**Kick-off: folding heavy-lift quadcopter**

Contractors who carry tools and materials to sites without a road want an electric quadcopter that travels in a van and lifts a slung load. They own and fly it themselves, so folding, unfolding and changing packs must need no tools. We plan 200 a year. It is a middle-priced product: cost counts, but after payload and safe handling.

**What it must do**
- Carry 30 kg, hung from a shackle with a 10 mm pin and 17 mm between its jaws.
- Hover for 20 minutes with that load, drawing 9.4 kW. Customers' chargers serve packs of 51.8 V nominal.
- Give at least 1.7 times its loaded weight in thrust, for gusts.
- Take a landing at 1.5 m/s, after the load has been set down.

**Size and mass**
- Ready to fly without payload: at most 50 kg, so that two people can lift it.
- Folded: within 1,000 x 1,000 mm and 900 mm high, standing on its own gear.
- With rotors turning: within a circle of 3.5 m.

**Environment**
- Outdoors, -10 to 40 °C, in rain and dust. Electronics to IP65.

**Our shop**
We are a metalworking shop with a small moulding section. We cannot lay up composites, and assembly is by hand on benches, so no step may depend on large fixtures.

Please come back with a layout, the load cases behind it, and an honest list of what still has to be tested.

**Design reasoning**

## What 30 kg asks for

I allow 45 kg for the aircraft, so I size for 75 kg at take-off.

- **Hover:** 75 / 4 = 18.8 kg, or 184 N, a rotor.
- **Full thrust:** I aim for 36 kg, or 353 N, a rotor. That gives 4 x 36 / 75 = 1.9 times the weight.
- **Energy:** 9.4 kW for 20 minutes is 3.1 kWh. Two 40 Ah packs hold 2 x 40 x 51.8 = 4.1 kWh; one would hold 2.1.
- **Landing:** 45 kg at 1.5 m/s is 51 J, which the gear must absorb.

## Rotor size, folding and where the packs go

| Choice | Taken | Alternative | Why it loses |
|---|---|---|---|
| Rotor | 1,244 mm across | 1,000 mm | Ideal hover power rises from 5.8 to 7.2 kW. At the same 62 % overall efficiency that draws 11.6 kW |
| Arm fold | Down, on a level pin under the tube | Sideways by 90 degrees | The motor's axis would end 661 mm from the centre line, so over 1.3 m wide |
| Packs | In a box hung under the body | Between the frame plates | Even with the packs on their sides, the plates would stand at least 119 mm apart instead of 46, and each change of packs would open the sealed electronics |

The motors stand 1,860 mm apart on the diagonal and 1,315 mm from their neighbours, which leaves about 70 mm between blade tips. The rotors sweep a circle of 3.1 m.

The hinges lie 420 mm from the centre. A folded arm hangs with its lamp about 60 mm above the floor, and its blades lie back along it.

## An arm joint that thrust closes

With the pivot 28 mm below the tube's axis, lift presses the socket faces together. The moment is 353 N x 0.51 m = 180 N m. If the faces bear at the top of the ring, 50 mm above the pin, the pin carries 3.6 kN. That is 36 MPa in double shear on 8 mm.

In flight the latch therefore holds no lift. At rest it carries the arm's weight, about 15 N m. Its lever hooks over an eccentric pin, which is turned at assembly until the joint is tight. A spring throws an uncaught lever open, so a bad latch can be seen. A second catch must be lifted before the lever moves.

The arm tube is 40 x 37 mm. At the root clamp it sees 353 N x 0.73 m = 258 N m, or 153 MPa on 1,683 mm³. A 30 x 27 mm tube would also hold, but is 2.5 times softer.

At the root, 271 N m over plates 49 mm apart gives 5.5 kN of shear in each plate. Bolts in clearance holes could slip, so each clamp half has a 12 mm spigot in its plate.

## Rotor drive

| Per rotor | Needed | Available |
|---|---|---|
| Loaded hover, 2,150 rpm | 9 N m | 11 N m lasting |
| Full thrust, 3,000 rpm | 17.5 N m | 22 N m peak |

These needs are estimates. The motor is a direct-drive outrunner built round a bought stator and magnets, so there is no gearbox. At 80 rpm per volt, 3,000 rpm is 72 % of its free speed. Two 6002 bearings carry the shaft, and the lift passes through a circlip and the lower bearing into a shoulder of the base.

Blades fold on stainless bushes. A disc spring sets their drag, and neighbouring rotors turn opposite ways.

## Legs that bend

The legs lean 16.5 degrees, so a landing bends them. By beam bending, each gives about 8.3 µm per newton at the skid. A quarter of 51 J then peaks at √(2 x 12.7 / 8.3e-6) = 1.75 kN, with 14.5 mm of travel.

At the socket's mouth that makes 1.75 kN x 170 mm = 297 N m, or 401 MPa on a 28 x 1.4 mm tube. Only 7075 among our aluminiums holds that; it yields at about 500 MPa. The lower half needs just 25 x 1.5 mm.

The packs see about 16 g, or 2.9 kN. If the two middle rivets of the box's floor took it all, each would carry 1.5 kN. I use stainless rivets, good for about 2.7 kN.

## Pieces and how we make them

| Pieces | Material | Process | What it asks of the shape |
|---|---|---|---|
| Frame plates | 6061 below, 7075 above | Laser | Flat; close-fitting holes are drilled |
| Hinge sockets; motor mounts and controller clamps | 6061 | Extruded, milled | Shared ring, keel and rib or deck |
| Root clamps, leg sockets, controller cases | 6061 | Milled | Radii that cutters can leave |
| Arm, leg and skid tubes | 7075 | Sawn, drilled, some milled | One section from end to end |
| Motor base, bell cap, flux ring | 6061, 7075, S235 | Turned, some milled | Seats on one axis |
| Levers, catches, hubs, payload bracket | 7075 | Milled | Plain profiles |
| Hinge pin, motor shaft | Stainless 420 | Turned, hardened, ground | Stock left for grinding |
| Blades | PPS-GF40 | Moulded | Cored root, draft |
| Shell, fairings, leg tees; canopy | PA6-GF30; ASA | Moulded | Even walls, draft |
| Battery box | 5052, 3 mm | Laser, bent | 3 mm bend radius |
| Feet, seals | EPDM, foam | Moulded, cut | Squeezed in place |

At 200 aircraft we need 800 blades of each hand. Their twist must repeat from blade to blade, which pays for the moulds.

**Bought parts:** packs, motor kits, bearings, flight controller, radio, satellite receiver, glands, disc springs, straps and fasteners.

## Power and signals through a folding arm

Loaded hover draws 9,400 / 51.8 = 181 A. Each pack has a 300 A fuse, so either could carry the hover alone for a while. Full thrust draws about 500 A, which is the two plugs' joint rating, so it is for bursts only.

Two 10 mm² leads and a CAN cable run inside each arm and cross the hinge in a conduit. They lie in waves, whose slack feeds the fold. Bungs and grommets are slit, so finished harnesses are laid in.

The speed controllers stand beside the motors in the rotor wash, with finned lids. The flight controller stands on four soft dampers. With about 0.18 kg on 2.8 N/mm it moves at 20 Hz, well under the 72 Hz of passing blades in hover.

## Assembly and field service

1. Build the motors, outer arms and latches on the bench.
2. Lay the arms in the lower clamps, close them with the top plate, and bolt through into the leg sockets.
3. Lower the distribution board through the top plate's opening. Fit avionics, shell and canopy.
4. Hang the box cover on its posts, then rivet in the floor.
5. Fit legs and skids on a flat table, then the propellers.

To change packs, the user pulls the plugs, removes a knurled nut, draws the lock rod and takes off the door. The packs slide out on plastic rails.

## Check against the brief

- **30 kg on the shackle:** met. The 12 mm eye takes the pin, and the 12 mm bracket fits the jaws. The bracket sees under 10 MPa at its eye when the load hangs straight down, and about 35 MPa if it pulls fully fore or aft, of the 500 that 7075 bears. At twice their weight, load and packs would put 48.8 x 9.81 x 2 / 2 = 480 N on each middle rivet of the floor, against 2.7 kN.
- **20 minutes at 9.4 kW, 51.8 V:** the energy is there with 24 % left; rotor efficiency is to be tested.
- **Thrust 1.7 times weight:** 1.9 expected; to be tested.
- **Landing at 1.5 m/s:** to be tested. My sum lets all four legs touch at once; one skid or foot touching first has still to be worked out. The leg's top rivet hole lies on the compressed side, just inside the socket, and the stress round it needs a sum too. A landing also pulls the arms down against their latches: 16 g on rigid arms would make about 240 N m. That pulls each latch with 240 / 0.0585 = 4.1 kN, for which its lever and hook pin must be calculated before the test.
- **50 kg:** met at 41.3 kg, before a parachute is added. The all-aluminium structure may come out some 2 kg above that, still inside the limit.
- **Folded size:** met without the parachute, about 900 mm square and 793 mm high. Whether the parachute fits into the 900 - 793 = 107 mm left above the canopy is to be checked.
- **3.5 m circle:** met, 3.1 m.
- **No tools for folding and packs:** met for folding: a finger frees the catch with 4 N, and a blade turns with about 2 N m. For packs it is to be tested that fingers can turn the door's knurled nut against its nylon patch. Nothing locks folded arms or blades, so straps for the van come with each aircraft: one round each arm and its blades, and a long one round all four arms. The straps aren't in the model yet.
- **IP65:** to be tested, for the body and controllers. Hinges, motors and battery box are open and drain, so the packs' own cases and plugs must keep water out, which is to be tested too.
- **-10 to 40 °C:** to be tested, above all the packs and controllers.
- **200 a year, our shop:** no composite lay-up and no large fixtures. Whether our small moulding section can take the 426 mm shell and the 0.6 m blades is to be checked.
- **Cost:** not costed; pieces, bought parts and labour have to be priced before release.

Two dangers remain. The first still needs a sum and a test, the second a change.

- **Thrown blade:** the blade's eye is the most stressed plastic. With a root 12 mm thick it would see an estimated 110 MPa at 3,000 rpm. At twice the centrifugal load, the usual proof for propellers, that makes 220 MPa, and PPS-GF40 breaks at about 190. So the root is 17 mm thick and the bush as much longer, which brings the proof down to 220 x 12 / 17 = 155 MPa and adds about 0.13 kg to blades and hubs. That leaves out the blind holes which core the eye, so its stress must be worked out with them. The eye still needs a spin test.
- **Lost rotor:** missed. With four rotors, losing one means losing the aircraft, so it needs a parachute that fires by itself and stops the rotors; tests must show below what height it opens too late, and people have to stand clear at any height, as 75 kg can kill even under a parachute. Above 45 kg the hover would draw more than 9.4 kW, and only 45 - 43.3 = 1.7 kg is free, so other parts must get lighter. The parachute's size and mount, and where that weight can be saved, have still to be worked out.

The model below carries no parachute. That, the spin test and the open points above hold up its release.

design.py (build123d, millimetres) builds the pieces and their assembly, and ends with product, the parts list, where each made piece names the folder of its shop programs. Its other words: bodies: what moves as one, the first standing still; joins: how the copies of a body hold; joints: a tree, each at 0 in the pose drawn; stops: copies that meet at the end of a range; springs: their two ends; cables: drawn only; order: each copy with the way it comes from, and how far; show: about six seconds of the product at work; carries: the load of its use; yearly: how many are made in a year; spec: the ratings, loads, sizes and flows of such a product; drives: what moves each axis; tools: tool points with their payload; balances: it walks, flies, swims or balances. Part 1 of 4:

FILE: design.py
"""Heavy-lift folding quadcopter: 1860 between motors, 30 kg payload. The nose and the box's door point to +x."""

import functools
import math

from build123d import *


# ---- Layout. Along an arm, x is the radius from the centre line and z the height over the tube's axis.
ARM_ANGLES = (45, 135, 225, 315)
ARM_Z = 668
HINGE_R = 420
MOTOR_R = 930
CLAMP_R = 798
TUBE_D, TUBE_WALL = 40, 1.5
SEAT_D = TUBE_D + 0.1  # the stock tube slides in before the pinch screws are drawn up
CLEAR = {2.5: 2.9, 3: 3.4, 4: 4.5, 5: 5.5, 6: 6.6, 8: 9}
RIVET_HOLE = 4.1
PRESS = 0.02  # holes for dowels and bearings are so much under size

PLATE_T = 3
ROOT_H = 46  # between the plates
BODY_Z = ARM_Z - ROOT_H / 2 - PLATE_T
DECK_Z = ARM_Z + ROOT_H / 2 + PLATE_T
LEG_X = 115
ROOT_R = LEG_X * math.sqrt(2)
ROOT_L, ROOT_W, ROOT_GAP, ROOT_BOLT, ROOT_WAIST = 72, 66, 1, 26, 45
ROOT_PIN_D, ROOT_PIN_L = 5, 45
ROOT_SPIGOT_D, PLATE_SPIGOT_L = 12, PLATE_T - 0.2
BOTTOM_INSET, TOP_INSET, TOP_END, BOARD_ROOM = 4.7, 6, 186, 2  # the board lifts out through the top plate
VENT_AT, VENT_HOLE, VENT_PATCH = (-120, 0), 8, (19, 0.3)  # the barometer breathes here
BUNG_L, BUNG_OUT, BUNG_GRIP, LEAD_Z, BUS_Z = 12, 3, 0.5, -8, 7  # where the cables enter an arm
LEAD_D, BUS_D, LAMP_LEAD_D, PACK_LEAD_D, CABLE_SLIT = 6.5, 3.5, 1.6, 8.5, 0.2  # cables are laid in through slits, which the rubber's squeeze shuts
SPACER_D, SPACER_SPIGOT_D, SHELL_HOLE = 9, 7, 5  # the coarse hole takes up the moulded shell's scatter
SHELL_POSTS = [(sx * x, sy * y) for x, y in ((45, 134), (178, 78)) for sx in (1, -1) for sy in (1, -1)]
HUB_BOARD, HUB_CORNER, HUB_BOARD_T, BOARD_T, STANDOFF_H, STANDOFF_HOLE = 180, 46, 2, 1.6, 12, 7.1
HUB_POSTS = [(82, 0), (0, 82), (-82, 0), (0, -82)]
GLANDS, GLAND_HOLE = [(116, y) for y in (51, 17, -17, -51)], 16.2
OUTLET_R, OUTLET_Y, BUS_PLUG_R, INLET_X, TERMINAL_H = 70, 12, 82, 44, 8  # terminals on the board
INLETS_Y = (27, 9, -9, -27)  # plus and minus of one pack, then of the other
INLET_PINS, OUTLET_PINS, PRESS_PITCH, PRESS_HOLE = 5, 4, 2.54, 1.475  # a terminal is pressed in on a square of pins
PILOT_PLUG, RADIO_PLUG = (-29, 0), (29, 0)
TRAY_L, TRAY_W, TRAY_LEG, BUFFER_H = 224, 76, (54, 16), 15
BUFFERS = [(sx * 104, sy * 30) for sx in (1, -1) for sy in (1, -1)]
BUFFER_BALL, BUFFER_WALL, BUFFER_BORE, BUFFER_HOLE, BUFFER_HEAD, BUFFER_HEAD_T = (17, 10), 1, 4, 7, 10, 2
PILOT_SIZE, PILOT_SCREWS = (96, 46, 17), [(sx * 43, sy * 18) for sx in (1, -1) for sy in (1, -1)]
RADIO_X, RADIO_SIZE, RADIO_SCREW_Y = 140, (44, 60, 15), 35
GNSS_X, GNSS_D, GNSS_H = -125, 60, 16

# ---- Shell and canopy, heights over the body's underside
NOSE_X, NOSE_Y, SIDE_Y, SIDE_X, WAIST_X, WAIST_Y = 213, 77, 173, 117, 76, 150
WALL, DRAFT, SHUT_OFF = 2.5, 2, 3
ARCH_R, ARCH_X, ARCH_TOP = 345, 6, 132
SHOULDER_Z, WAIST_Z, CREST_Y, CREST_Z = 55, 66, 90, 128
CANOPY_T, SEAL_GAP = 2.5, 1
ROOF_R = ARCH_R - CANOPY_T - SEAL_GAP
HUMP_Y, HUMP_LEAN = 74, 5  # the hump's foot stays inside the seal
CANOPY_PLAN = [(NOSE_X - 4, 74), (176, 103), (80, 88)]
HATCH = (-168, 180, 62)
SEAL_LOOP, SEAL_W, SEAL_T = (-206, 196, 74), 6, 1.5
FOAM_T, FOAM_GAP = 3, 2  # round the floor and the fairings
CANOPY_SCREWS = [(x, s * y) for x, y in ((-150, 86), (ARCH_X, 80), (150, 86), (202, 32)) for s in (1, -1)]
SHELL_BOSS_D, INSERT_D, INSERT_L, RIVET_NUT_HOLE, RIVET_NUT_THREAD = 9.5, 5, 8, 6, (-4.5, -12.5)
FAIRING_R, FAIRING_END, FAIRING_W, FAIRING_H, FAIRING_CORNER, FAIRING_COLLAR, FAIRING_WALL = 201.2, 305, 70, 50, 5, 10, 2

# ---- Arm hinge, from the joint's face
SOCKET_D, SOCKET_L, SOCKET_SHOULDER, SOCKET_HOLE = 45, 58, 12, 32
KEEL_W, RIB_W, SOCKET_FLAT, BLEND, LEAD_IN, CABLE_EDGE = 24, 12, 23, 1, 0.5, 1
PIVOT_Z, LUG_R, LUG_L, LUG_FOOT, HEEL_Z, PIVOT_D, BUSH_D = -28, 10, 17, 24, -42, 8, 10
KNUCKLE_W, FORK_W, FORK_DEPTH, FOLD_STOP, SHOULDER_TOP = 10, 12.2, LUG_R + 0.7, LUG_R + 0.05, PIVOT_Z + LUG_R + 1.5
EAR_L, EAR_Z, PINCH_Z, PINCH_BORE, PINCH_SINK = 24, -32, -26.5, 8, 4
SOCKET_PINCH, SOCKET_RIVET = (40, 52), 26
SLIT, SLIT_SAW, SLIT_TOP, SLIT_END = 1.5, 40, -18.5, 42
SIDE_R = 5.5  # corners left by the side cutter
LATCH_Z, LEVER_X, HOOK_X, LATCH_PIN, LUG_TOP = 30.5, -10, 20, 5, 36
LIP_TOP, LIP_SLOT_Z, LIP_SLOT, LIP_DEPTH = 29, 24.9, 3, 2.5
LEVER_W, LEVER_WEB, CHANNEL_W, LEVER_FROM, LEVER_TO = 18, 36.5, 12.4, -17, 72
HOOK_DWELL, HOOK_RAMP = 0.8, 20  # only the hook's last degree is square: short of it the arm's weight throws the lever open
HOOK_BODY_D, HOOK_THROW, HOOK_PIN_L, HOOK_SLOT = 6, 0.4, 20, 1  # the eccentric is turned until the lever draws the joint tight
HOOK_BODY_Z, SET_SCREW_L = LATCH_Z - HOOK_THROW, 8
SET_SCREW_X = HOOK_X - HOOK_BODY_D / 2 - SET_SCREW_L
COIL_R, COIL_WIRE, COIL_PITCH, COIL_TURNS, COIL_LEG, COIL_SPREAD, COIL_PRELOAD = 3.5, 0.8, 0.85, 5, 10, 12.7, 94  # the lever's spring
COIL_SLOT, COIL_FLOOR = 6, 24.5
CATCH_X, CATCH_Z, CATCH_PIN, CATCH_W = 57, 33.3, 3, 12
SPRING_X, SPRING_Z, SPRING_L, SPRING_D, SPRING_WIRE, SPRING_FREE, SPRING_SEAT = 67.5, 28.4, 9, 6.7, 0.7, 11.5, 7.5  # 7 N fitted, and 4 N at the tab to free the barb
HINGE_PIN_L, HINGE_PIN_HEAD, CLIP_GROOVE, PIN_PLAY = 27, 12, 6, 0.4
CONDUIT_D, CONDUIT_Z, CONDUIT_FROM, CONDUIT_TO = 16, -6, -40, 70  # round the cables where they cross the joint

# ---- Pod: the mount from the motor's axis, the clamp from its middle
DECK_TOP, DECK_T, DECK_W, WEB_W, POD_HOLE = 26, 5, 72, 30, 30
SOLE_W, SOLE_Z, SOLE_BEVEL = 40, -35, 7
MOUNT_FROM, MOUNT_RING, MOUNT_TO, MOUNT_SEAT, MOUNT_DECK = -64, -48, 46, 32, 35
MOUNT_SLITS, MOUNT_PINCH, MOUNT_RIVET, CROSS_SLIT_TOP = (-24, 2, MOUNT_SEAT - SLIT / 2), (-36, -11, 16), -11, 10
MOTOR_SCREWS = [(sx * 26.5, sy * 30) for sx in (1, -1) for sy in (1, -1)]
SPIGOT_D, SPIGOT_H = 38, 2
AIR_SLOT, AIR_SLOT_Y = (34, 7), 27
CLAMP_L, CLAMP_W, CLAMP_SLITS, BAND_GAP, CLAMP_PINCH = 44, 46, (-7.5, 7.5), 4, (-15.5, 0, 15.5)
CLAMP_SCREWS = [(sx * 17.5, sy * 11.5) for sx in (1, -1) for sy in (1, -1)]
WINDOW, WINDOW_R, GROMMET_FROM, GROMMET_GRIP = (30, 20.6), 7.5, 16.5, 0.35  # cable way from the tube up into the controller
BUS_HOLE_X, LAMP_HOLES_X = -12, (6, 10)
ESC_L, ESC_W, ESC_BOTTOM, ESC_RIM, ESC_TOP, ESC_WALL = 120, 58, 21, 42, 52, 2.5
ESC_FLOOR, ESC_STEP, ESC_WELL, SADDLE_L, RIB_T = 28, 25, 23, CLAMP_L + 0.4, 2  # the tray straddles its clamp, with a well at each end
WELL_X, STUB_X, STUB_Y = SADDLE_L / 2 + RIB_T, -1.6, 12.5  # a rib and two stubs back the bridge against the pad
ESC_UNDERCUT, ESC_BEVEL = 4, 7
PAD_T, PAD_GAP, LID_BOSS_D = 2, 1.6, 6  # the lid's bosses stand on the board and set the pad's squeeze
ESC_SCREWS = [(sx * 52, sy * 20.5) for sx in (1, -1) for sy in (1, -1)]
ESC_BOARD, LID_SEAT = (114, 52), 47.5
FIN_PITCH, FIN_GAP, FIN_COUNT, FIN_FROM, FIN_ROOT, NOSE_RIB_TO, NOSE_RIB_ROOT = 5, 3, 7, -28, 46.5, -52, 48.5
BOOT_W, BOOT_L, PHASE_Z, PHASE_PITCH, WINDING_PITCH = 33, 12, 30, 10, 7
PHASE_PAD_X, BULLET_FROM, BULLET_L, BULLET_SEAT, BULLET_POST, BARREL_D = 51, 45, 18, 10, 4, 8.5  # the motor's three plugs and their sockets
CAN_D, CAN_L, CAN_PITCH, CAN_LEGS, CAN_WIRE, CAN_Z, CRADLE = 12.5, 20, 12.7, 5, 0.6, 29.8, (-41, -31)  # the bulk capacitors
CAN_X, CAN_LEG_X, CANS_Y = -WELL_X - 1.2, 1 - WELL_X, [(k - 1.5) * CAN_PITCH for k in range(4)]
CAN_SEAT = (CRADLE[0] - 1.5, CRADLE[1] + 1.5)
SUPPLY_PAD_X, SUPPLY_PAD_Y, SUPPLY_HOLE, LEG_HOLE, PLUG_PAD_X, LEAD_ROOM = -6, 5, 4.4, 1, -14, 1  # on the controller's board
LAMP_PLUG = (-16.5, 20.5)
LAMP_SCREW_R, DOME_WALL, DOME_WELL, DOME_WELLS, LAMP_PAD_Y = 19, 2, 5.4, 9, 2.5
DIMPLE_R, DIMPLE_DEPTH = 8, 1
LAMP_ANGLES = (90, 210, 330)

# ---- Motor
BELL_D, BELL_BOTTOM, RING_TOP, BELL_RIM, CAP_CONE, CAP_TOP = 113, 35, 74, 78.5, 84.5, 88
RING_BORE, CAP_LIP_T = 109, 2  # the ring's wall carries the magnets' flux
CAP_CEILING, CAP_BOSS_D, VENT_W, VENT_FROM, VENT_FLOOR, VENTS = 78, 48, 17, 46, 75, 12
CAP_LIP, RING_PIN_D, RING_PIN_L, RING_PIN_Z, RING_PIN_ANGLES = 68.5, 2, 4, 71.2, range(15, 360, 60)
BASE_D, BASE_TOP = 90, 34
STATOR_D, STATOR_BORE, STATOR_Z, STATOR_H, SLOTS, POLES, AIR_GAP = 104, 68, 43, 25, 36, 42, 0.5
BEARING_BORE, BEARING_D, BEARING_W, BEARING_PITCH, BEARING_BALL, BEARING_Z = 15, 32, 9, 23.5, 4.76, (29, 68)  # 6002
TOWER_D, TOWER_BORE, BASE_WINDOW, BASE_SPOKE, WIRE_NOTCH = 39, 28, (20.5, 31.5), 4, (37.5, 22)
SHAFT_SEAT, SHAFT_HEAD, SHAFT_HEAD_H, SHAFT_END, WAVE_H, CIRCLIP_GROOVE = 18, 22, 3, 26, 0.9, 14.3

# ---- Propeller. Blade rows: span from the bolt, leading edge y and z, trailing edge y and z, thickness, roundness
BLADE_BOLT_R, HUB_W, HUB_LOWER_T, HUB_GAP, HUB_UPPER_T = 45, 34, 8, 19, 4
HUB_BAR_X, HUB_BAR_W, HUB_BOSS_D, HUB_BOSS_H, HUB_EYE = 15, 10, 22, 5, 14
HUB_SCREWS = [(sx * HUB_BAR_X, sy * 11) for sx in (1, -1) for sy in (1, -1)]
BLADE_ROOT_T, BLADE_ROOT_R, BLADE_CUFF, CUFF_RAMP, CUFF_END = 17, 15, 36, 20, 2  # so thick, the eye bears twice the centrifugal load with 155 MPa
GROOVE_W, GROOVE_PITCH, GROOVE_TOP, GROOVE_L = 2.6, 8.5, 2.4, 100  # they core the root from below, along its load
GROOVE_FROM = {1: 8, 0: 10, -1: 8}
EYE_CORE_D, EYE_CORE_R, EYE_CORE_ANGLES = 2, 11.5, range(81, 280, 33)  # blind holes core the eye, and the webs between them pass the bush's load to its rim
GROOVE_RAMPS = {1: (66, 6), 0: (56, 8), -1: (36, 10)}  # where each begins to run out into the neck, and at what angle
BLADE_BUSH_D, BLADE_BUSH_BORE, BLADE_BUSH_EDGE = 12, 8.1, 0.3
THRUST_WASHER_D, PTFE_T, SHIM_T, BOLT_SEAT = 27, 0.5, 0.4, 3  # under and over each root; a disc spring fills the rest of the gap
BLADE_Z, UPPER_HUB_Z = CAP_TOP + HUB_LOWER_T + PTFE_T + BLADE_ROOT_T / 2, CAP_TOP + HUB_LOWER_T + HUB_GAP
BLADE_ROWS = [
    (20, 14.4, 0, -14.4, 0, 11.6, 1),
    (38, 15, 1, -15, -1, 10.2, 0.9),
    (56, 21, 5, -23, -5, 7.5, 0.5),
    (80, 28, 8.5, -39, -13, 6.5, 0.1),
    (105, 30, 9.5, -48, -16.5, 6.5, 0),
    (135, 30, 9.5, -46.5, -16, 6.4, 0),
    (185, 29, 8.5, -41, -13, 6.3, 0),
    (255, 26, 6.5, -35, -9, 5.9, 0),
    (355, 21, 3.5, -28, -5.5, 4.9, 0),
    (455, 15, 0.5, -23, -5, 3.7, 0),
    (520, 9, -1.5, -20, -5, 2.8, 0),
    (558, 2, -3.5, -17, -5.5, 2.2, 0),
    (577, -5, -5, -14, -6, 1.6, 0),
]
TRAILING_EDGE, CAMBER = 0.8, 0.035  # with these thicknesses the neck bears 60 MPa at 3000 rpm, and flutter begins above 4000 rpm

LEG_D, LEG_WALL, SKID_WALL, LEG_LEAN, LEG_OUT, COPE_FROM = 25, 1.5, 2, 16.5, 35, 7
UPPER_LEG_D, UPPER_LEG_WALL, UPPER_LEG_END, LEG_LAP = 28, 1.4, 315, 60
FOOT_D, FOOT_BORE, FOOT_L, FOOT_GROOVE, FOOT_X = 42, 24, 70, 2.5, 212
SKID_Z, SKID_L = FOOT_D / 2, 564
LEG_REACH = (BODY_Z - SKID_Z) / math.cos(math.radians(LEG_LEAN))
SKID_Y = LEG_X + LEG_OUT + LEG_REACH * math.sin(math.radians(LEG_LEAN))
FLANGE_T, LEG_SLEEVE_D, LEG_FLOOR, LEG_SLEEVE_END, LEG_RIVET = 8, 33, 14, 50, 36
LEG_PAD_W, LEG_PAD_FROM, LEG_PAD_TO = 38, 18, 59
LEG_BOLT = ROOT_BOLT * math.sqrt(2)
TEE_L, TEE_H, TEE_WALL, TEE_GAP, TEE_EAR_X, TEE_EAR_Z, TEE_EAR_D, TEE_EAR_H = 46, 48, 2.5, 0.3, 19, (19, 43), 8, 11
TEE_CLEAR, TEE_PILOT = 3.9, 2.9
PEG_D, PEG_L, PEG_HOLE, LEG_PEG = 5, 3, 5.2, 30  # each half of a tee keys into the skid and the leg

BOX_L, BOX_W, BOX_Z, BOX_H, BOX_T, BEND_R = 272, 270, 366.5, 160, 3, 3
BOX_TOP = BOX_Z + BOX_H
BOX_EAR, BOX_TAB_R, LOCK_D, TAB_PLAY = 4, 18, 8, 0.5
LOCK_X = BOX_L / 2 + BOX_T + 0.2 + LOCK_D / 2
BOX_RIVETS, BOX_RIVET_Z, FLOOR_FLANGE = (-LEG_X, 0, LEG_X), 15, 23
SLOT_W, SLOT_PITCH, SLOT_FIRST, ROOF_SLOT_W, ROOF_PITCH = 9, 37, 15, 11, 44
ROOF_EARS, ROOF_EAR_W = (-88, 0, 88), 44
POST_D, POST_BORE, POST_FLOOR, POST_SINK = 28, 23, 10, 1
HANGER_PLATE, HANGER_PLATE_T = BOX_W - 2 * (LEG_X + BOX_T + BEND_R), 2
POST_L = BODY_Z - FLANGE_T + POST_SINK - BOX_TOP
BRACKET_L, BRACKET_T, BRACKET_H, BRACKET_END_H, BRACKET_SCREWS, BRACKET_EYE, BRACKET_EYE_Z = 248, 12, 30, 4.5, (-117, -100, 100, 117), 12, -16
PAD_W, PAD_H, PAD_FROM, PAD_TO, PAD_RAMP = 12, 4, -128, 135, 30  # the rails that the packs slide on
PADS_Y, PAD_SCREWS, PAD_SINK = (88, 14, -14, -88), (-114, -12, 116), 1  # the middle screws pass beside the payload bracket
STRIP_L, STRIP_W, STRIP_H, STRIP_RAMP = 190, 12, 11, 20  # they end short of the plugs, and stop the packs before a plug meets the roof
BATTERY_SIZE = (266, 119, 138)  # the largest that the box takes: 40 Ah and 9.4 kg at 475 Wh/L
HANDLE_W, HANDLE_Z, HANDLE_MOUTH, HANDLE_LIP, HANDLE_DEPTH = 85, 55, 25, (5, 16), 26  # a recessed grip in the pack's front
BATTERY_X, BATTERY_Y, PLUG_X, PLUG_SIZE, PLUG_POLE, PLUG_ROOM, PLUG_GRIP = 1.5, 60, 112, (22, 44, 28), 10, 3.5, 4

UP = (Align.CENTER, Align.CENTER, Align.MIN)
DOWN = (Align.CENTER, Align.CENTER, Align.MAX)
SIDE = Plane.XZ  # a sketch on it is (x, z), and its normal is -y


def sin(degrees):
    return math.sin(math.radians(degrees))


def cos(degrees):
    return math.cos(math.radians(degrees))


def tan(degrees):
    return math.tan(math.radians(degrees))


def turned(point, degrees):
    x, y = point
    return x * cos(degrees) - y * sin(degrees), x * sin(degrees) + y * cos(degrees)


def both_ways(quarter):
    """A closed outline from its corners in the first quadrant, listed from the +x end."""
    half = [*quarter, *[(-x, *rest) for x, *rest in reversed(quarter)]]
    return [*half, *[(x, -y, *rest) for x, y, *rest in reversed(half)]]


class Outline(BaseSketchObject):
    """A polygon whose corners are (x, y) or (x, y, radius)."""

    def __init__(self, corners, mode=Mode.ADD):
        points = [Vector(c[0], c[1]) for c in corners]
        turns = []
        for k, (corner, at) in enumerate(zip(corners, points)):
            if len(corner) < 3:
                turns.append((at, None, at))
                continue
            back, on = (points[k - 1] - at).normalized(), (points[(k + 1) % len(points)] - at).normalized()
            half, radius = back.get_angle(on) / 2, corner[2]
            leg = radius / tan(half)
            turns.append((at + back * leg, at + (back + on).normalized() * (radius / sin(half) - radius), at + on * leg))
        edges = []
        for (start, middle, end), (following, _, _) in zip(turns, turns[1:] + turns[:1]):
            if middle is not None:
                edges.append(Edge.make_three_point_arc(start, middle, end))
            if (following - end).length > 1e-6:
                edges.append(Edge.make_line(end, following))
        face = Face(Wire(edges))
        super().__init__(face if face.normal_at().Z > 0 else -face, 0, None, mode)


def lathe(corners, mode=Mode.ADD):
    """Revolves an outline of (radius, z) about z, in the part being built."""
    with BuildSketch(SIDE, mode=Mode.PRIVATE) as section:
        Outline(corners)
    revolve(section.sketch, Axis.Z, mode=mode)


def drill(places, diameter, depth, along=(0, 0, -1), point=False):
    """Holes from each place along a direction, in the part being built; point leaves the drill's cone."""
    for place in places:
        plane = Plane(place, z_dir=along)
        add(Solid.make_cylinder(diameter / 2, depth, plane), mode=Mode.SUBTRACT)
        if point:
            add(Solid.make_cone(diameter / 2, 0, diameter / 2 / tan(59), plane.offset(depth)), mode=Mode.SUBTRACT)


def tap_blind(places, size, core, thread, depth, along=(0, 0, -1)):
    drill(places, core, depth, along, point=True)
    drill(places, size, thread, along)


def facet(a, b, c):
    """The plane through three corners, facing the side from which they run anticlockwise."""
    a, b, c = Vector(a), Vector(b), Vector(c)
    return Plane(a, z_dir=(b - a).cross(c - a))


def mirrored(planes, x=False, y=True):
    """The planes with their mirror images to both sides, and to both ends."""
    signs = [(sx, sy) for sx in ((1, -1) if x else (1,)) for sy in ((1, -1) if y else (1,))]
    flip = lambda v, sx, sy: (sx * v.X, sy * v.Y, v.Z)
    return [Plane(flip(p.origin, *s), z_dir=flip(p.z_dir, *s)) for p in planes for s in signs]


def wall_plane(x, y, heading, lean=DRAFT):
    return Plane((x, y, 0), z_dir=(cos(heading) * cos(lean), sin(heading) * cos(lean), sin(lean)))


def faceted(planes, inset=0):
    """The convex body that lies inset behind all the planes."""
    body = Solid.make_box(700, 700, 300, Plane((-350, -350, -60)))
    for plane in planes:
        body = body.split(plane.offset(-inset), Keep.BOTTOM)
    return body


# ======== Centre frame


def plan(inset):
    """The body's outline in the first quadrant."""
    k = inset * tan(22.5)
    return [(NOSE_X - inset, NOSE_Y - k), (SIDE_X - k, SIDE_Y - inset), (WAIST_X + SIDE_Y - WAIST_Y + k, SIDE_Y - inset), (WAIST_X + k, WAIST_Y - inset)]


ROOT_BOLTS = [(sx * ROOT_BOLT, sy * ROOT_BOLT) for sx in (1, -1) for sy in (1, -1)]
FRAME_BOLTS = [turned((ROOT_R + x, y), a) for a in ARM_ANGLES for x, y in ROOT_BOLTS]
ROOT_SPIGOTS = [turned((ROOT_R, 0), a) for a in ARM_ANGLES]
SPACERS = [*SHELL_POSTS, (GNSS_X, 0)]
RADIO_SCREWS = [(RADIO_X, s * RADIO_SCREW_Y) for s in (1, -1)]


def make_bottom_plate():
    with BuildPart() as plate:
        with BuildSketch():
            Outline(both_ways([(x, y, 3) for x, y in plan(BOTTOM_INSET)]))
            for places, diameter in ((FRAME_BOLTS, CLEAR[5]), (ROOT_SPIGOTS, ROOT_SPIGOT_D), (SHELL_POSTS, SHELL_HOLE), (HUB_POSTS, STANDOFF_HOLE), (GLANDS, GLAND_HOLE), ([VENT_AT], VENT_HOLE)):
                with Locations(places):
                    Circle(diameter / 2, mode=Mode.SUBTRACT)
        extrude(amount=PLATE_T)
    return plate.part


def make_top_plate():
    (x, y), *others = plan(TOP_INSET)
    with BuildPart() as plate:
        with BuildSketch():
            Outline(both_ways([(TOP_END, x + y - TOP_END, 3), *[(x, y, 3) for x, y in others]]))
            Outline([(x, y, 2 * BOARD_ROOM) for x, y in hub_board_outline(BOARD_ROOM)], mode=Mode.SUBTRACT)
            for places, diameter in ((FRAME_BOLTS, CLEAR[5]), (ROOT_SPIGOTS, ROOT_SPIGOT_D), (SPACERS, SPACER_SPIGOT_D), (BUFFERS, BUFFER_HOLE), (RADIO_SCREWS, 3)):
                with Locations(places):
                    Circle(diameter / 2, mode=Mode.SUBTRACT)
        extrude(amount=PLATE_T)
    return plate.part


def make_root_clamp():
    """Half of a split clamp; the tube's axis is x, and the half lies below it."""
    end, side, waist, ear = ROOT_L / 2, ROOT_W / 2, ROOT_WAIST / 2, ROOT_BOLT - 7
    with BuildPart() as clamp:
        with BuildSketch(Plane.XY.offset(-ROOT_H / 2)):
            Outline(both_ways([(end, side, 5), (ear, side, 3), (ear, waist, 6.5)]))
        extrude(amount=(ROOT_H - ROOT_GAP) / 2)
        with Locations((0, 0, -ROOT_H / 2)):
            Cylinder(ROOT_SPIGOT_D / 2 - 0.03, PLATE_SPIGOT_L, align=DOWN)
        chamfer(clamp.faces().sort_by(Axis.Z)[0].edges(), 0.3)
        drill([(-end, 0, 0)], TUBE_D, ROOT_L, (1, 0, 0))
        drill([(0, -side, 0)], ROOT_PIN_D + 0.1, ROOT_W, (0, 1, 0))
        drill([(x, y, 0) for x, y in ROOT_BOLTS], CLEAR[5], ROOT_H)
    return clamp.part


def make_floor_seal():
    """Foam tape round the bottom plate's edge, which the shell's wall presses."""
    with BuildPart() as seal:
        with BuildSketch():
            Outline(both_ways([(x, y, radius) for (x, y), radius in zip(plan(BOTTOM_INSET - FOAM_T), (6, 6, 6, 0.5))]))
            Outline(both_ways([(x, y, 3) for x, y in plan(BOTTOM_INSET)]), mode=Mode.SUBTRACT)
        extrude(amount=PLATE_T)
    return seal.part


def frame_spacer_outline():
    """Its spigot, below z = 0, is pressed into the top plate."""
    bore, spigot = SHELL_HOLE / 2, SPACER_SPIGOT_D / 2 + PRESS
    return [(bore, -PLATE_SPIGOT_L), (spigot - 0.3, -PLATE_SPIGOT_L), (spigot, 0.5 - PLATE_SPIGOT_L), (spigot, 0), (SPACER_D / 2, 0), (SPACER_D / 2, ROOT_H), (bore, ROOT_H)]


def make_frame_spacer():
    with BuildPart() as spacer:
        lathe(frame_spacer_outline())
    return spacer.part


def make_avionics_tray():
    """Its four legs reach past the top plate's opening, and the cables come up between them."""
    end, side, (leg_l, leg_w) = TRAY_L / 2, TRAY_W / 2, TRAY_LEG
    with BuildPart() as tray:
        with BuildSketch():
            Outline(both_ways([(end - leg_l, side - leg_w, 12), (end, side - leg_w, 6), (end, side, 6)]))
            for places, diameter in ((BUFFERS, BUFFER_HOLE), (PILOT_SCREWS, 3)):
                with Locations(places):
                    Circle(diameter / 2, mode=Mode.SUBTRACT)
        extrude(amount=PLATE_T)
    return tray.part


def hub_board_outline(grow=0):
    side, corner = HUB_BOARD / 2 + grow, HUB_BOARD / 2 - HUB_CORNER + grow * tan(22.5)
    return both_ways([(side, corner), (corner, side)])


def make_distribution_board():
    with BuildPart() as board:
        with BuildSketch():
            Outline(hub_board_outline())
            with Locations(HUB_POSTS):
                Circle(4.3 / 2, mode=Mode.SUBTRACT)
            for places, pins in (([Pos(INLET_X, y) for y in INLETS_Y], INLET_PINS), ([Rot(0, 0, a) * Pos(OUTLET_R, s * OUTLET_Y) for a in ARM_ANGLES for s in (1, -1)], OUTLET_PINS)):
                with Locations(places), GridLocations(PRESS_PITCH, PRESS_PITCH, pins, pins):
                    Circle(PRESS_HOLE / 2, mode=Mode.SUBTRACT)
        extrude(amount=HUB_BOARD_T)
    return board.part


# ======== Shell, canopy and root fairings


def arch(radius):
    return Solid.make_cylinder(radius, 600, Plane((ARCH_X, -300, ARCH_TOP - ARCH_R), z_dir=(0, 1, 0)))


def on_arch(x, y, radius):
    """A plane that touches the arch of that radius under the canopy's point x, y."""
    lean = math.degrees(math.asin((x - ARCH_X) / ARCH_R))
    normal = Vector(sin(lean), 0, cos(lean))
    return Plane(Vector(ARCH_X, y, ARCH_TOP - ARCH_R) + normal * radius, x_dir=(cos(lean), 0, -sin(lean)), z_dir=normal)


@functools.cache
def hull(inset):
    """The shell's outside, or the room inset in it."""
    wing, crest = (SIDE_X, SIDE_Y, SHOULDER_Z), (70, CREST_Y, CREST_Z)
    waist_top = (WAIST_X - 2, WAIST_Y - WAIST_Z * tan(DRAFT), WAIST_Z)
    outside = [
        *mirrored([wall_plane(NOSE_X, 0, 0)], x=True, y=False),
        *mirrored([wall_plane(0, SIDE_Y, 90), facet(wing, crest, (-70, CREST_Y, CREST_Z))]),
        *mirrored([wall_plane(NOSE_X, NOSE_Y, 45, SHUT_OFF), facet(wing, (171, 111, 86), crest)], x=True),
    ]
    outside = [p if p.z_dir.Z > 0 else Plane(p.origin, z_dir=-p.z_dir) for p in outside]
    scoop_top = (60, 118, 103)
    waist = [wall_plane(0, WAIST_Y, 270, -DRAFT), *mirrored([wall_plane(WAIST_X, WAIST_Y, 315, -DRAFT)], x=True, y=False)]
    scoop = [facet(waist_top, (-WAIST_X, *waist_top[1:]), scoop_top), *mirrored([facet(waist_top, scoop_top, (waist_top[0] + 20, waist_top[1] + 20, WAIST_Z))], x=True, y=False)]
    scoop = [p if p.z_dir.Z < 0 else Plane(p.origin, z_dir=-p.z_dir) for p in scoop]
    with BuildPart() as body:
        add(faceted([*outside, Plane((0, 0, -inset - 1 if inset else 0), z_dir=(0, 0, -1))], inset))
        add(arch(ROOF_R - inset), mode=Mode.INTERSECT)
        for planes in (waist, scoop):
            hollow = faceted(planes, -inset)
            add([hollow, hollow.mirror(Plane.XZ)], mode=Mode.SUBTRACT)
    return body.part


def notch_outline(gap, foot=ARM_Z - BODY_Z):
    """The arch in the shell's corner, so far off a fairing's collar; it widens downward by the mould's draft."""
    side, top = FAIRING_W / 2 + gap, FAIRING_H / 2 + gap
    flare = (top + foot) * tan(DRAFT / 2)
    return [(side + flare, -foot), (side, top, FAIRING_CORNER + gap), (-side, top, FAIRING_CORNER + gap), (-side - flare, -foot)]


def across_arm(radius, lean=0):
    """A plane on the arm's axis whose z points outward, and up by lean."""
    return Plane((radius, 0, 0), x_dir=(0, 1, 0), z_dir=(cos(lean), 0, sin(lean)))


@functools.cache
def shell_moulding():
    """The shell before the holes for its rivet nuts are drilled."""
    rear, front, side = HATCH
    deck = DECK_Z - BODY_Z
    with BuildPart() as shell:
        add(hull(0))
        add(hull(WALL), mode=Mode.SUBTRACT)
        with BuildPart(mode=Mode.PRIVATE) as bosses:
            with BuildSketch(Plane.XY.offset(deck)):
                with Locations(SHELL_POSTS):
                    Circle(SHELL_BOSS_D / 2)
            extrude(amount=60, taper=-0.7)
            add(hull(WALL / 2), mode=Mode.INTERSECT)
        add(bosses.part)
        with BuildPart(mode=Mode.PRIVATE) as cores:
            for z, depth, draft in ((deck, INSERT_L, 0), (deck + INSERT_L, 50, 0.6)):
                with BuildSketch(Plane.XY.offset(z)):
                    with Locations(SHELL_POSTS):
                        Circle(INSERT_D / 2)
                extrude(amount=depth, taper=draft)
            add(hull(WALL), mode=Mode.INTERSECT)
        add(cores.part, mode=Mode.SUBTRACT)
        with BuildSketch(Plane.XY.offset(deck + 10)):
            with Locations(((rear + front) / 2, 0)):
                RectangleRounded(front - rear, 2 * side, 20)
        extrude(amount=80, taper=DRAFT / 2, mode=Mode.SUBTRACT)
        with BuildSketch(*[Plane(Rot(0, 0, a) * Pos(0, 0, ARM_Z - BODY_Z) * across_arm(FAIRING_R).location) for a in ARM_ANGLES]):
            Outline(notch_outline(FOAM_GAP, ARM_Z - BODY_Z + 1))
        extrude(amount=6, both=True, mode=Mode.SUBTRACT)
    return shell.part


def canopy_seats(radius):
    return [on_arch(x, y, radius) for x, y in CANOPY_SCREWS]


def make_body_shell():
    with BuildPart() as shell:
        add(shell_moulding())
        for seat in canopy_seats(ROOF_R + 1):
            drill([seat.origin], RIVET_NUT_HOLE, WALL + 3, -seat.z_dir)
    return shell.part


@functools.cache
def canopy_body(inset):
    """All that lies under the canopy's skin, or inset under it: the arch, the two tiers of the hump, less the scoop."""
    ridge = (-108, 0, 151)
    back = facet((-174, 0, 144), (-174, 10, 144), (-196, 0, 76))
    lower_tier = [back, facet((-103, 0, 142), (-103, 10, 142), (-172, 0, 137)), facet((-48, 0, 128), (-48, 10, 128), (-103, 0, 142)),
                  *mirrored([facet((-103, 45, 142), (-126, 64, 111), (-170, 36, 137))])]
    upper_tier = [back, facet(ridge, (-108, 10, 151), (-174, 0, 144)), facet((-33, 0, 130), (-33, 10, 130), ridge),
                  *mirrored([facet((-108, 35, 151), (-126, 54, 120), (-174, 24, 144))])]
    scoop = [facet((92, 0, 111), (162, 0, 95), (92, 10, 111)), facet((66, 0, 127), (92, 0, 111), (66, 10, 127)),
             *mirrored([facet((66, 30, 127), (160, 58, 96), (92, 27, 111))])]
    facing = lambda planes, way: [p if way * p.z_dir.Z > 0 else Plane(p.origin, z_dir=-p.z_dir) for p in planes]
    with BuildPart() as body:
        add(arch(ARCH_R - inset))
        for tier in (lower_tier, upper_tier):
            add(faceted([*facing(tier, 1), *mirrored([wall_plane(0, HUMP_Y, 90, HUMP_LEAN)]), Plane((0, 0, 60), z_dir=(0, 0, -1)), Plane((-10, 0, 0), z_dir=(1, 0, 0))], inset))
        add(faceted(facing(scoop, -1), -inset), mode=Mode.SUBTRACT)
    return body.part


def canopy_outline():
    return both_ways([(x, y, radius) for (x, y), radius in zip(CANOPY_PLAN, (6, 12, 200))])


@functools.cache
def canopy_skin():
    with BuildPart() as skin:
        with BuildSketch(Plane.XY.offset(20)):
            Outline(canopy_outline())
        extrude(amount=150)
        add(canopy_body(0), mode=Mode.INTERSECT)
        add(canopy_body(CANOPY_T), mode=Mode.SUBTRACT)
    return skin.part


def make_canopy():
    with BuildPart() as canopy:
        add(canopy_skin())
        for seat in canopy_seats(ARCH_R + 1):
            drill([seat.origin], CLEAR[4], CANOPY_T + 3, -seat.z_dir)
    return canopy.part


def make_canopy_seal():
    """Foam tape, stuck on the shell and pressed to the gap under the canopy."""
    rear, front, side = SEAL_LOOP
    with BuildPart() as seal:
        with BuildSketch(Plane.XY.offset(20)):
            with Locations(((rear + front) / 2, 0)):
                RectangleRounded(front - rear, 2 * side, 14)
                RectangleRounded(front - rear - 2 * SEAL_W, 2 * (side - SEAL_W), 14 - SEAL_W, mode=Mode.SUBTRACT)
        extrude(amount=150)
        add(arch(ROOF_R + SEAL_T), mode=Mode.INTERSECT)
        add(arch(ROOF_R), mode=Mode.SUBTRACT)
    return seal.part


def fairing_body(inset):
    """Along z from the body's corner: a collar, then a flare that runs from a rounded rectangle into the tube."""
    length, tip = FAIRING_END - FAIRING_R, TUBE_D + 3.2
    past = 1 if inset else 0
    rows = [(-2 - past, FAIRING_W, FAIRING_H, FAIRING_CORNER), (FAIRING_COLLAR, FAIRING_W - 0.4, FAIRING_H - 0.4, FAIRING_CORNER)]
    flare = [rows[1], (36, 60, 47.5, 10), (66, 50, 45, 17), (length - 10 * past, tip + past, tip + past, (tip + past) / 2 - 0.1)]
    with BuildPart() as body:
        for sections in (rows, flare):
            for z, wide, high, corner in sections:
                with BuildSketch(Plane.XY.offset(z)):
                    RectangleRounded(wide - 2 * inset, high - 2 * inset, corner - inset)
            loft()
    return body.part


def fairing_room():
    with BuildPart() as room:
        add(fairing_body(FAIRING_WALL - 0.2))
        with Locations((0, 0, 60)):
            Cone(TUBE_D / 2 + 0.5, TUBE_D / 2 + 0.08, FAIRING_END - FAIRING_R - 60, align=UP)
    return room.part


FAIRING_FOOT = Plane((0, 0, 0), x_dir=(1, 0, 0), z_dir=(0, sin(SHUT_OFF), cos(SHUT_OFF)))  # flush with the inside of the shell's wall


def make_root_fairing():
    with BuildPart() as fairing:
        add(fairing_body(0))
        add(fairing_room(), mode=Mode.SUBTRACT)
        split(bisect_by=FAIRING_FOOT, keep=Keep.TOP)
    return fairing.part


def make_root_seal():
    """A foam horseshoe round a fairing's collar, which the shell's arch presses; its horns meet the floor's seal."""
    with BuildPart() as seal:
        with BuildSketch():
            Outline(notch_outline(FOAM_T))
            RectangleRounded(FAIRING_W - 0.5, FAIRING_H - 0.5, FAIRING_CORNER, mode=Mode.SUBTRACT)
            Rectangle(FAIRING_W - FAIRING_CORNER, FAIRING_H, align=(Align.CENTER, Align.MAX), mode=Mode.SUBTRACT)
        extrude(amount=FOAM_T)
    return seal.part


# ======== Arm and hinge

INNER_FROM, INNER_TO = round(ROOT_R - ROOT_L / 2), HINGE_R - SOCKET_SHOULDER
OUTER_FROM, OUTER_TO = HINGE_R + SOCKET_SHOULDER, MOTOR_R + MOUNT_SEAT
INNER_L, OUTER_L = INNER_TO - INNER_FROM, OUTER_TO - OUTER_FROM
INNER_RIVET, ROOT_PIN_AT = HINGE_R - SOCKET_RIVET - INNER_FROM, ROOT_R - INNER_FROM
OUTER_RIVETS = (HINGE_R + SOCKET_RIVET - OUTER_FROM, MOTOR_R + MOUNT_RIVET - OUTER_FROM)
OUTER_WINDOW = CLAMP_R - OUTER_FROM


def make_inner_tube():
    with BuildPart() as tube:
        with BuildSketch(Plane.YZ):
            Circle(TUBE_D / 2)
            Circle(TUBE_D / 2 - TUBE_WALL, mode=Mode.SUBTRACT)
        extrude(amount=INNER_L)
        drill([(ROOT_PIN_AT, -TUBE_D, 0)], ROOT_PIN_D - PRESS, 2 * TUBE_D, (0, 1, 0))
        drill([(INNER_RIVET, 0, 0)], RIVET_HOLE, TUBE_D, (0, 1, 0))
    return tube.part


def cable_seats(holes):
    """For each (x, y, cable's diameter, heading) a hole that grips the cable, and a slit from it to the edge."""
    with BuildSketch() as seats:
        for x, y, diameter, heading in holes:
            with Locations(Location((x, y), heading)):
                Circle((diameter - min(BUNG_GRIP, diameter / 4)) / 2)
                Rectangle(TUBE_D, CABLE_SLIT, align=(Align.MIN, Align.CENTER))
    return seats.sketch


def make_cable_bung():
    """A stopper in the inner tube's mouth: it keeps the hinge's water out of the body, and comes off the finished harness."""
    with BuildPart() as bung:
        with BuildSketch():
            Circle(TUBE_D / 2 - TUBE_WALL + BUNG_GRIP)
            add(cable_seats([(SUPPLY_PAD_Y, LEAD_Z, LEAD_D, -45), (-SUPPLY_PAD_Y, LEAD_Z, LEAD_D, -135), (0, BUS_Z, BUS_D, 90)]), mode=Mode.SUBTRACT)
        extrude(amount=BUNG_L)
    return bung.part


def make_outer_tube():
    with BuildPart() as tube:
        with BuildSketch(Plane.YZ):
            Circle(TUBE_D / 2)
            Circle(TUBE_D / 2 - TUBE_WALL, mode=Mode.SUBTRACT)
        extrude(amount=OUTER_L)
        drill([(x, 0, 0) for x in OUTER_RIVETS], RIVET_HOLE, TUBE_D, (0, 1, 0))
        with BuildSketch():
            with Locations((OUTER_WINDOW, 0)):
                RectangleRounded(*WINDOW, WINDOW_R)
        extrude(amount=TUBE_D, mode=Mode.SUBTRACT)
    return tube.part


def socket_section():
    """The extrusion that both hinge sockets are cut from: a ring, a keel for the ears and the pivot, a rib for the latch."""
    with BuildSketch(Plane.YZ) as section:
        Circle(SOCKET_D / 2)
        Rectangle(KEEL_W, -HEEL_Z, align=(Align.CENTER, Align.MAX))
        Rectangle(RIB_W, LUG_TOP + BLEND, align=(Align.CENTER, Align.MIN))
        fillet(section.vertices().filter_by(lambda v: v.Y > 1), BLEND / 2)
        Circle(SOCKET_HOLE / 2, mode=Mode.SUBTRACT)
    return section.sketch


def tube_seat(mouth, depth, way):
    """The bore for an arm tube along x, with its lead-in, in the part being built."""
    drill([(mouth, 0, 0)], SEAT_D, depth, (way, 0, 0))
    add(Solid.make_cone(SEAT_D / 2 + LEAD_IN, SEAT_D / 2, LEAD_IN, Plane((mouth, 0, 0), z_dir=(way, 0, 0))), mode=Mode.SUBTRACT)


def pinch_holes(places):
    """Counterbored from +y, tapped M4 beyond the slit."""
    starts = [(x, KEEL_W / 2, PINCH_Z) for x in places]
    for diameter, depth in ((4, KEEL_W), (CLEAR[4], KEEL_W / 2), (PINCH_BORE, PINCH_SINK)):
        drill(starts, diameter, depth, (0, -1, 0))


def hinge_socket(way, rib, heel):
    """What the sockets share. The joint's face is x = 0 and the tube lies toward way; rib is the top of the side outline, and heel its lowest part."""
    ear = SOCKET_L - EAR_L
    under = [(SOCKET_L, EAR_Z), (ear, EAR_Z, 2), (ear, -SOCKET_FLAT, SIDE_R), (LUG_FOOT, -SOCKET_FLAT, SIDE_R), *heel, (0, PIVOT_Z - LUG_R)]
    with BuildPart() as socket:
        extrude(socket_section(), amount=SOCKET_L + LUG_R, both=True)
        with BuildSketch(SIDE):
            Outline([(way * u, *rest) for u, *rest in [*rib, *under]])
            with Locations((0, PIVOT_Z)):
                Circle(LUG_R)
        extrude(amount=SOCKET_D, both=True, mode=Mode.INTERSECT)
        tube_seat(way * SOCKET_L, SOCKET_L - SOCKET_SHOULDER, -way)
        add(Solid.make_cone(SOCKET_HOLE / 2 + CABLE_EDGE, SOCKET_HOLE / 2, CABLE_EDGE, Plane((0, 0, 0), z_dir=(way, 0, 0))), mode=Mode.SUBTRACT)
        with BuildSketch(SIDE):
            with Locations((way * (SLIT_END + SLIT_SAW / 2), SLIT_TOP - SLIT_SAW / 2)):
                SlotCenterToCenter(SLIT_SAW, SLIT_SAW)
        extrude(amount=SLIT / 2, both=True, mode=Mode.SUBTRACT)
        pinch_holes([way * u for u in SOCKET_PINCH])
        drill([(way * SOCKET_RIVET, 0, 0)], RIVET_HOLE, SOCKET_D, (0, 1, 0))
    return socket.part


def make_inner_socket():
    crown = -LEVER_X + (LUG_TOP - LATCH_Z) * tan(30)
    foot = crown + (LUG_TOP - SOCKET_FLAT) / tan(60)  # the lever's web lands on this flank when it is open
    with BuildPart() as socket:
        add(hinge_socket(-1, [(0, LUG_TOP, 3), (crown, LUG_TOP, LUG_TOP - LATCH_Z), (foot, SOCKET_FLAT, SIDE_R), (SOCKET_L, SOCKET_FLAT)], [(LUG_L + 1, PIVOT_Z - LUG_R, 4)]))
        with Locations((0, 0, COIL_FLOOR)):
            Box(SOCKET_L, COIL_SLOT, LUG_TOP, align=UP, mode=Mode.SUBTRACT)
        with Locations((0, 0, PIVOT_Z)):
            Box(2 * FORK_DEPTH, FORK_W, 2 * (LUG_R + 2 * SIDE_R), mode=Mode.SUBTRACT)
        drill([(0, KEEL_W / 2, PIVOT_Z)], PIVOT_D, KEEL_W, (0, -1, 0))
        drill([(LEVER_X, RIB_W / 2, LATCH_Z)], LATCH_PIN - PRESS, RIB_W, (0, -1, 0))
    return socket.part


def make_outer_socket():
    top = LEVER_WEB - 0.02  # the shut lever lies on it
    rib = [(0, top, 3), (HOOK_X + 4, top, 5), (HOOK_X + 8, SOCKET_FLAT, SIDE_R), (46, SOCKET_FLAT, SIDE_R), (51, LIP_TOP, 1), (SOCKET_L, LIP_TOP)]
    with BuildPart() as socket:
        add(hinge_socket(1, rib, [(LUG_L, HEEL_Z, 2), (FOLD_STOP, HEEL_Z), (FOLD_STOP, PIVOT_Z - LUG_R)]))
        with BuildSketch(Plane.YZ):  # these shoulders and the heel land under the fork when the arm hangs, and bear 300 N m
            for s in (1, -1):
                Outline([(s * KNUCKLE_W / 2, SHOULDER_TOP, 3.2), (s * SOCKET_D, SHOULDER_TOP), (s * SOCKET_D, -SOCKET_D), (s * KNUCKLE_W / 2, -SOCKET_D)])
        extrude(amount=FOLD_STOP, both=True, mode=Mode.SUBTRACT)
        with Locations((SOCKET_L, 0, LIP_SLOT_Z)):
            Box(2 * LIP_DEPTH, RIB_W + 2, LIP_SLOT, mode=Mode.SUBTRACT)
        drill([(0, KEEL_W / 2, PIVOT_Z)], BUSH_D, KEEL_W, (0, -1, 0))
        drill([(HOOK_X, RIB_W / 2, HOOK_BODY_Z)], HOOK_BODY_D, RIB_W, (0, -1, 0))
        for diameter, depth in ((4, HOOK_X), (CLEAR[4], SET_SCREW_X - 1)):
            drill([(0, 0, HOOK_BODY_Z)], diameter, depth, (1, 0, 0))
    return socket.part


def hinge_pin_outline():
    shank, groove, clip = PIVOT_D / 2 - 0.02, CLIP_GROOVE / 2, KEEL_W + PIN_PLAY
    return [(0, -HINGE_PIN_L), (shank - 0.5, -HINGE_PIN_L), (shank, 0.5 - HINGE_PIN_L), (shank, -clip - 0.8), (groove, -clip - 0.8), (groove, -clip), (shank, -clip),
            (shank, 0), (HINGE_PIN_HEAD / 2, 0), (HINGE_PIN_HEAD / 2, 2), (HINGE_PIN_HEAD / 2 - 0.5, 2.5), (0, 2.5)]


def make_hinge_pin():
    with BuildPart() as pin:
        lathe(hinge_pin_outline())
    return pin.part


def make_hook_pin():
    """Its ends, which the lever hooks, stand off its body's axis toward +y; a screwdriver turns it and a set screw locks it."""
    with BuildPart() as pin:
        Cylinder(HOOK_BODY_D / 2 - 0.02, RIB_W)
        with Locations((0, HOOK_THROW)):
            Cylinder(LATCH_PIN / 2, HOOK_PIN_L)
        with Locations((0, 0, HOOK_PIN_L / 2)):
            Box(HOOK_SLOT, 2 * HOOK_BODY_D, HOOK_SLOT, align=DOWN, mode=Mode.SUBTRACT)
    return pin.part


COIL_SPAN = COIL_PITCH * (COIL_TURNS + 0.5 - COIL_SPREAD / 180)


def coil_leg(s, along):
    """So far along the leg that bears on the lever (1) or on the socket (-1), from the coil's middle."""
    return along * cos(COIL_SPREAD) - COIL_R * sin(COIL_SPREAD), s * COIL_SPAN / 2, s * (along * sin(COIL_SPREAD) + COIL_R * cos(COIL_SPREAD))


def make_lever_spring():
    """It throws the lever open unless the catch has it, and keeps it open while the arm is raised; its coils are drawn as a ring"""
    with BuildPart() as spring:
        with BuildSketch(SIDE):
            Circle(COIL_R + COIL_WIRE / 2)
            Circle(COIL_R - COIL_WIRE / 2, mode=Mode.SUBTRACT)
        extrude(amount=(COIL_SPAN + COIL_WIRE) / 2 + 0.02, both=True)
        for s in (1, -1):
            with BuildSketch(Plane(coil_leg(s, 0.5), z_dir=(cos(COIL_SPREAD), 0, s * sin(COIL_SPREAD)))):
                Circle(COIL_WIRE / 2)
            extrude(amount=COIL_LEG - 0.5)
    return spring.part


def make_latch_lever():
    """Its cheeks hook over the pin on the outer socket, and a ramp draws the joint shut; the pull passes through the lever's own pivot."""
    low, waist, flank, pin_top, dwell = LATCH_Z - 6.5, 34, HOOK_X + LATCH_PIN / 2, LATCH_Z + LATCH_PIN / 2 + 0.1, LATCH_Z - HOOK_DWELL
    toe = flank + (dwell - low) * tan(HOOK_RAMP)
    with BuildPart() as lever:
        with BuildSketch(SIDE):
            Outline([(LEVER_FROM, low, 6.5), (HOOK_X - 6.6, low, 1), (HOOK_X - 4.3, pin_top, 2.6), (flank, pin_top, 2.6), (flank, dwell, 2), (toe, low, 1), (toe + 3, low, 2),
                     (toe + 3 + waist - low, waist, 3), (47, waist, 3), (52, 29.5, 3), (62, 29.5, 3), (LEVER_TO - 5, LEVER_WEB, 3), (LEVER_TO, LEVER_WEB), (LEVER_TO, 38.7, 1),
                     (HOOK_X, 41.2, 100), (LEVER_FROM, 39.5, 2)])
        extrude(amount=LEVER_W / 2, both=True)
        with Locations((0, 0, LEVER_WEB)):
            Box(200, CHANNEL_W, 20, align=DOWN, mode=Mode.SUBTRACT)
        drill([(LEVER_X, LEVER_W / 2, LATCH_Z)], LATCH_PIN + 0.1, LEVER_W, (0, -1, 0))
        drill([(CATCH_X, LEVER_W / 2, CATCH_Z)], CATCH_PIN - PRESS, LEVER_W, (0, -1, 0))
        drill([(SPRING_X, 0, LATCH_Z)], SPRING_SEAT, SPRING_Z + SPRING_L - LATCH_Z, (0, 0, 1))
    return lever.part

def make_safety_catch():
    """A barb under the socket's lip, a tail that stops on the lever's web, and a tab that the finger lifts."""
    barb, back = LIP_SLOT_Z + LIP_SLOT / 2 - 0.15, SOCKET_L + 2
    with BuildPart() as catch:
        with BuildSketch(SIDE):
            Outline([(50, LEVER_WEB - 0.02), (50, 34.3, 0.8), (56.5, 29.7, 1), (back, 29.7, 1.6), (back, barb, 1.6), (56.4, barb), (56.4, 25.5), (58.2, 23.6), (63, 23.6, 1.5),
                     (64, 27, 2), (74, 27, 6), (90, 24.5, 0.8), (90, 26.5, 0.8), (78, 31.2, 6), (LEVER_TO, 31.6), (63, 32.3, 3), (59, 36, 3)])
        extrude(amount=CATCH_W / 2, both=True)
        drill([(CATCH_X, CATCH_W / 2, CATCH_Z)], CATCH_PIN + 0.1, CATCH_W, (0, -1, 0))
        drill([(SPRING_X, 0, SPRING_Z)], SPRING_SEAT, 10, (0, 0, 1))
    return catch.part


def make_catch_spring():
    with BuildPart() as spring:
        Cylinder(SPRING_D / 2, SPRING_L, align=UP)
        Hole(SPRING_D / 2 - SPRING_WIRE)
    return spring.part


# ======== Pod


def pod_section(deck, sole=False):
    """The extrusions that motor mounts and controller clamps are cut from: a ring, a keel and a deck."""
    with BuildSketch(Plane.YZ) as section:
        Circle(SOCKET_D / 2)
        Rectangle(KEEL_W, -EAR_Z, align=(Align.CENTER, Align.MAX))
        Rectangle(WEB_W, DECK_TOP, align=(Align.CENTER, Align.MIN))
        with Locations((0, DECK_TOP + BLEND)):
            Rectangle(deck, DECK_T + BLEND, align=(Align.CENTER, Align.MAX))
        if sole:
            with Locations((0, SOLE_Z)):
                Rectangle(SOLE_W, EAR_Z - SOLE_Z, align=(Align.CENTER, Align.MIN))
        fillet(section.vertices(), BLEND / 2)
        Circle(POD_HOLE / 2, mode=Mode.SUBTRACT)
    return section.sketch


def pod_slits(places, width=SLIT):
    """One slit along the keel, and cross slits that part the ring into bands."""
    with Locations((0, 0, SLIT_TOP)):
        Box(200, SLIT, 30, align=DOWN, mode=Mode.SUBTRACT)
    with Locations([(x, 0, CROSS_SLIT_TOP) for x in places]):
        Box(width, 60, 60, align=DOWN, mode=Mode.SUBTRACT)


def lamp_screws():
    return [turned((LAMP_SCREW_R, 0), a) for a in LAMP_ANGLES]


def make_motor_mount():
    with BuildPart() as mount:
        extrude(pod_section(DECK_W, sole=True), amount=-MOUNT_FROM, both=True)
        with BuildSketch(SIDE):
            Outline([(MOUNT_FROM, EAR_Z), (MOUNT_RING, EAR_Z), (MOUNT_RING, DECK_TOP), (MOUNT_TO, DECK_TOP), (MOUNT_TO, SOLE_Z + SOLE_BEVEL),
                     (MOUNT_TO - SOLE_BEVEL - 1, SOLE_Z - 1), (MOUNT_FROM, SOLE_Z - 1)])
        extrude(amount=DECK_W, both=True, mode=Mode.INTERSECT)
        for way in (1, -1):  # beyond the motor's screws only the ring is left of the deck
            with BuildSketch(Plane.YZ.offset(way * MOUNT_DECK)):
                Rectangle(2 * DECK_W, DECK_W, align=(Align.CENTER, Align.MIN))
                Circle(SOCKET_D / 2, mode=Mode.SUBTRACT)
            extrude(amount=way * 30, mode=Mode.SUBTRACT)
        tube_seat(MOUNT_RING, MOUNT_SEAT - MOUNT_RING, 1)
        pod_slits(MOUNT_SLITS)
        pinch_holes(MOUNT_PINCH)
        drill([(MOUNT_RIVET, 0, 0)], RIVET_HOLE, SOCKET_D, (0, 1, 0))
        drill([(x, y, DECK_TOP) for x, y in MOTOR_SCREWS], CLEAR[5], DECK_T)
        drill([(0, 0, DECK_TOP)], SPIGOT_D, SPIGOT_H + 0.3)
        with BuildSketch(Plane.XY.offset(DECK_TOP)):
            with Locations((0, AIR_SLOT_Y), (0, -AIR_SLOT_Y)):
                SlotOverall(*AIR_SLOT)
        extrude(amount=-DECK_T, mode=Mode.SUBTRACT)
        tap_blind([(MOUNT_TO, y, z) for y, z in lamp_screws()], 2.5, 2.05, 7.5, 9.5, (-1, 0, 0))
    return mount.part


def make_controller_clamp():
    with BuildPart() as clamp:
        extrude(pod_section(CLAMP_W), amount=CLAMP_L / 2, both=True)
        split(bisect_by=Plane.XY.offset(DECK_TOP), keep=Keep.BOTTOM)
        tube_seat(-CLAMP_L / 2, CLAMP_L, 1)
        pod_slits(CLAMP_SLITS, BAND_GAP)
        pinch_holes(CLAMP_PINCH)
        with BuildSketch():
            RectangleRounded(*WINDOW, WINDOW_R)
            with Locations(CLAMP_SCREWS):
                Circle(2)
        extrude(amount=DECK_TOP, mode=Mode.SUBTRACT)
    return clamp.part


def esc_block(low, high, bevel):
    """The controller's case between two heights, bevelled along both sides and the nose: above, or below if bevel is negative."""
    with BuildPart() as block:
        with Locations((0, 0, low)):
            Box(ESC_L, ESC_W, high - low, align=UP)
        edges = block.faces().sort_by(Axis.Z)[-1 if bevel > 0 else 0].edges().sort_by(Axis.X)[:3]
        chamfer(edges, abs(bevel))
    return block.part


def tray_pocket(start, end, side, stubs=False):
    """A pocket between two places along the tray, which keeps off the corner posts; beyond the tray's end it opens into the boot's notch."""
    post_x, post_y, corner = ESC_SCREWS[0][0] - 4, BOOT_W / 2, 3.2
    half = [(start, side, corner)] if start >= -post_x else [(start, post_y, corner), (-post_x, post_y, 3), (-post_x, side, corner)]
    if stubs:
        half += [(STUB_X - RIB_T / 2, side, corner), (STUB_X - RIB_T / 2, STUB_Y, 0.9), (STUB_X + RIB_T / 2, STUB_Y, 0.9), (STUB_X + RIB_T / 2, side, corner)]
    half += [(end, side, corner)] if end <= post_x else [(post_x, side, corner), (post_x, post_y, 3), (end, post_y, corner)]
    return [*half, *[(x, -y, radius) for x, y, radius in reversed(half)]]


ESC_INSIDE_X, ESC_INSIDE_Y = ESC_L / 2 - ESC_WALL, ESC_W / 2 - ESC_WALL
WELL_END, WELL_SIDE = ESC_INSIDE_X - ESC_WALL, ESC_INSIDE_Y - ESC_WALL
TRAY_POCKETS = [
    (ESC_FLOOR, tray_pocket(-ESC_INSIDE_X, SADDLE_L / 2, ESC_INSIDE_Y, stubs=True)),
    (ESC_STEP, tray_pocket(WELL_X, ESC_L, ESC_INSIDE_Y)),
    (ESC_STEP, tray_pocket(-ESC_INSIDE_X, -WELL_X, ESC_INSIDE_Y)),
    *[(ESC_WELL, tray_pocket(start, end, WELL_SIDE)) for start, end in ((-WELL_END, CRADLE[0]), (CRADLE[1], -WELL_X), (WELL_X, WELL_END))],
]


def make_controller_tray():
    with BuildPart() as tray:
        add(esc_block(ESC_BOTTOM, ESC_RIM, -ESC_UNDERCUT))
        with Locations((0, 0, DECK_TOP)):
            Box(SADDLE_L, ESC_W, DECK_TOP, align=DOWN, mode=Mode.SUBTRACT)
        with BuildSketch(Plane.XY.offset(ESC_RIM - BOARD_T)):
            RectangleRounded(2 * ESC_INSIDE_X, 2 * ESC_INSIDE_Y, 3.2)
        extrude(amount=BOARD_T, mode=Mode.SUBTRACT)
        for floor, corners in TRAY_POCKETS:
            with BuildSketch(Plane.XY.offset(floor)):
                Outline(corners)
            extrude(amount=ESC_RIM, mode=Mode.SUBTRACT)
        drill([(CAN_SEAT[0], y, CAN_Z) for y in CANS_Y], CAN_D + 0.1, CAN_SEAT[1] - CAN_SEAT[0], (1, 0, 0))
        with BuildSketch(Plane.XY.offset(DECK_TOP)):
            RectangleRounded(*WINDOW, WINDOW_R)
            with Locations(CLAMP_SCREWS):
                Circle(CLEAR[4] / 2)
        extrude(amount=ESC_FLOOR - DECK_TOP, mode=Mode.SUBTRACT)
        tap_blind([(x, y, ESC_RIM - BOARD_T) for x, y in ESC_SCREWS], 3, 2.5, 8, 10)
    return tray.part


FIN_GAPS = [(k - (FIN_COUNT - 1) / 2) * FIN_PITCH for k in range(FIN_COUNT)]
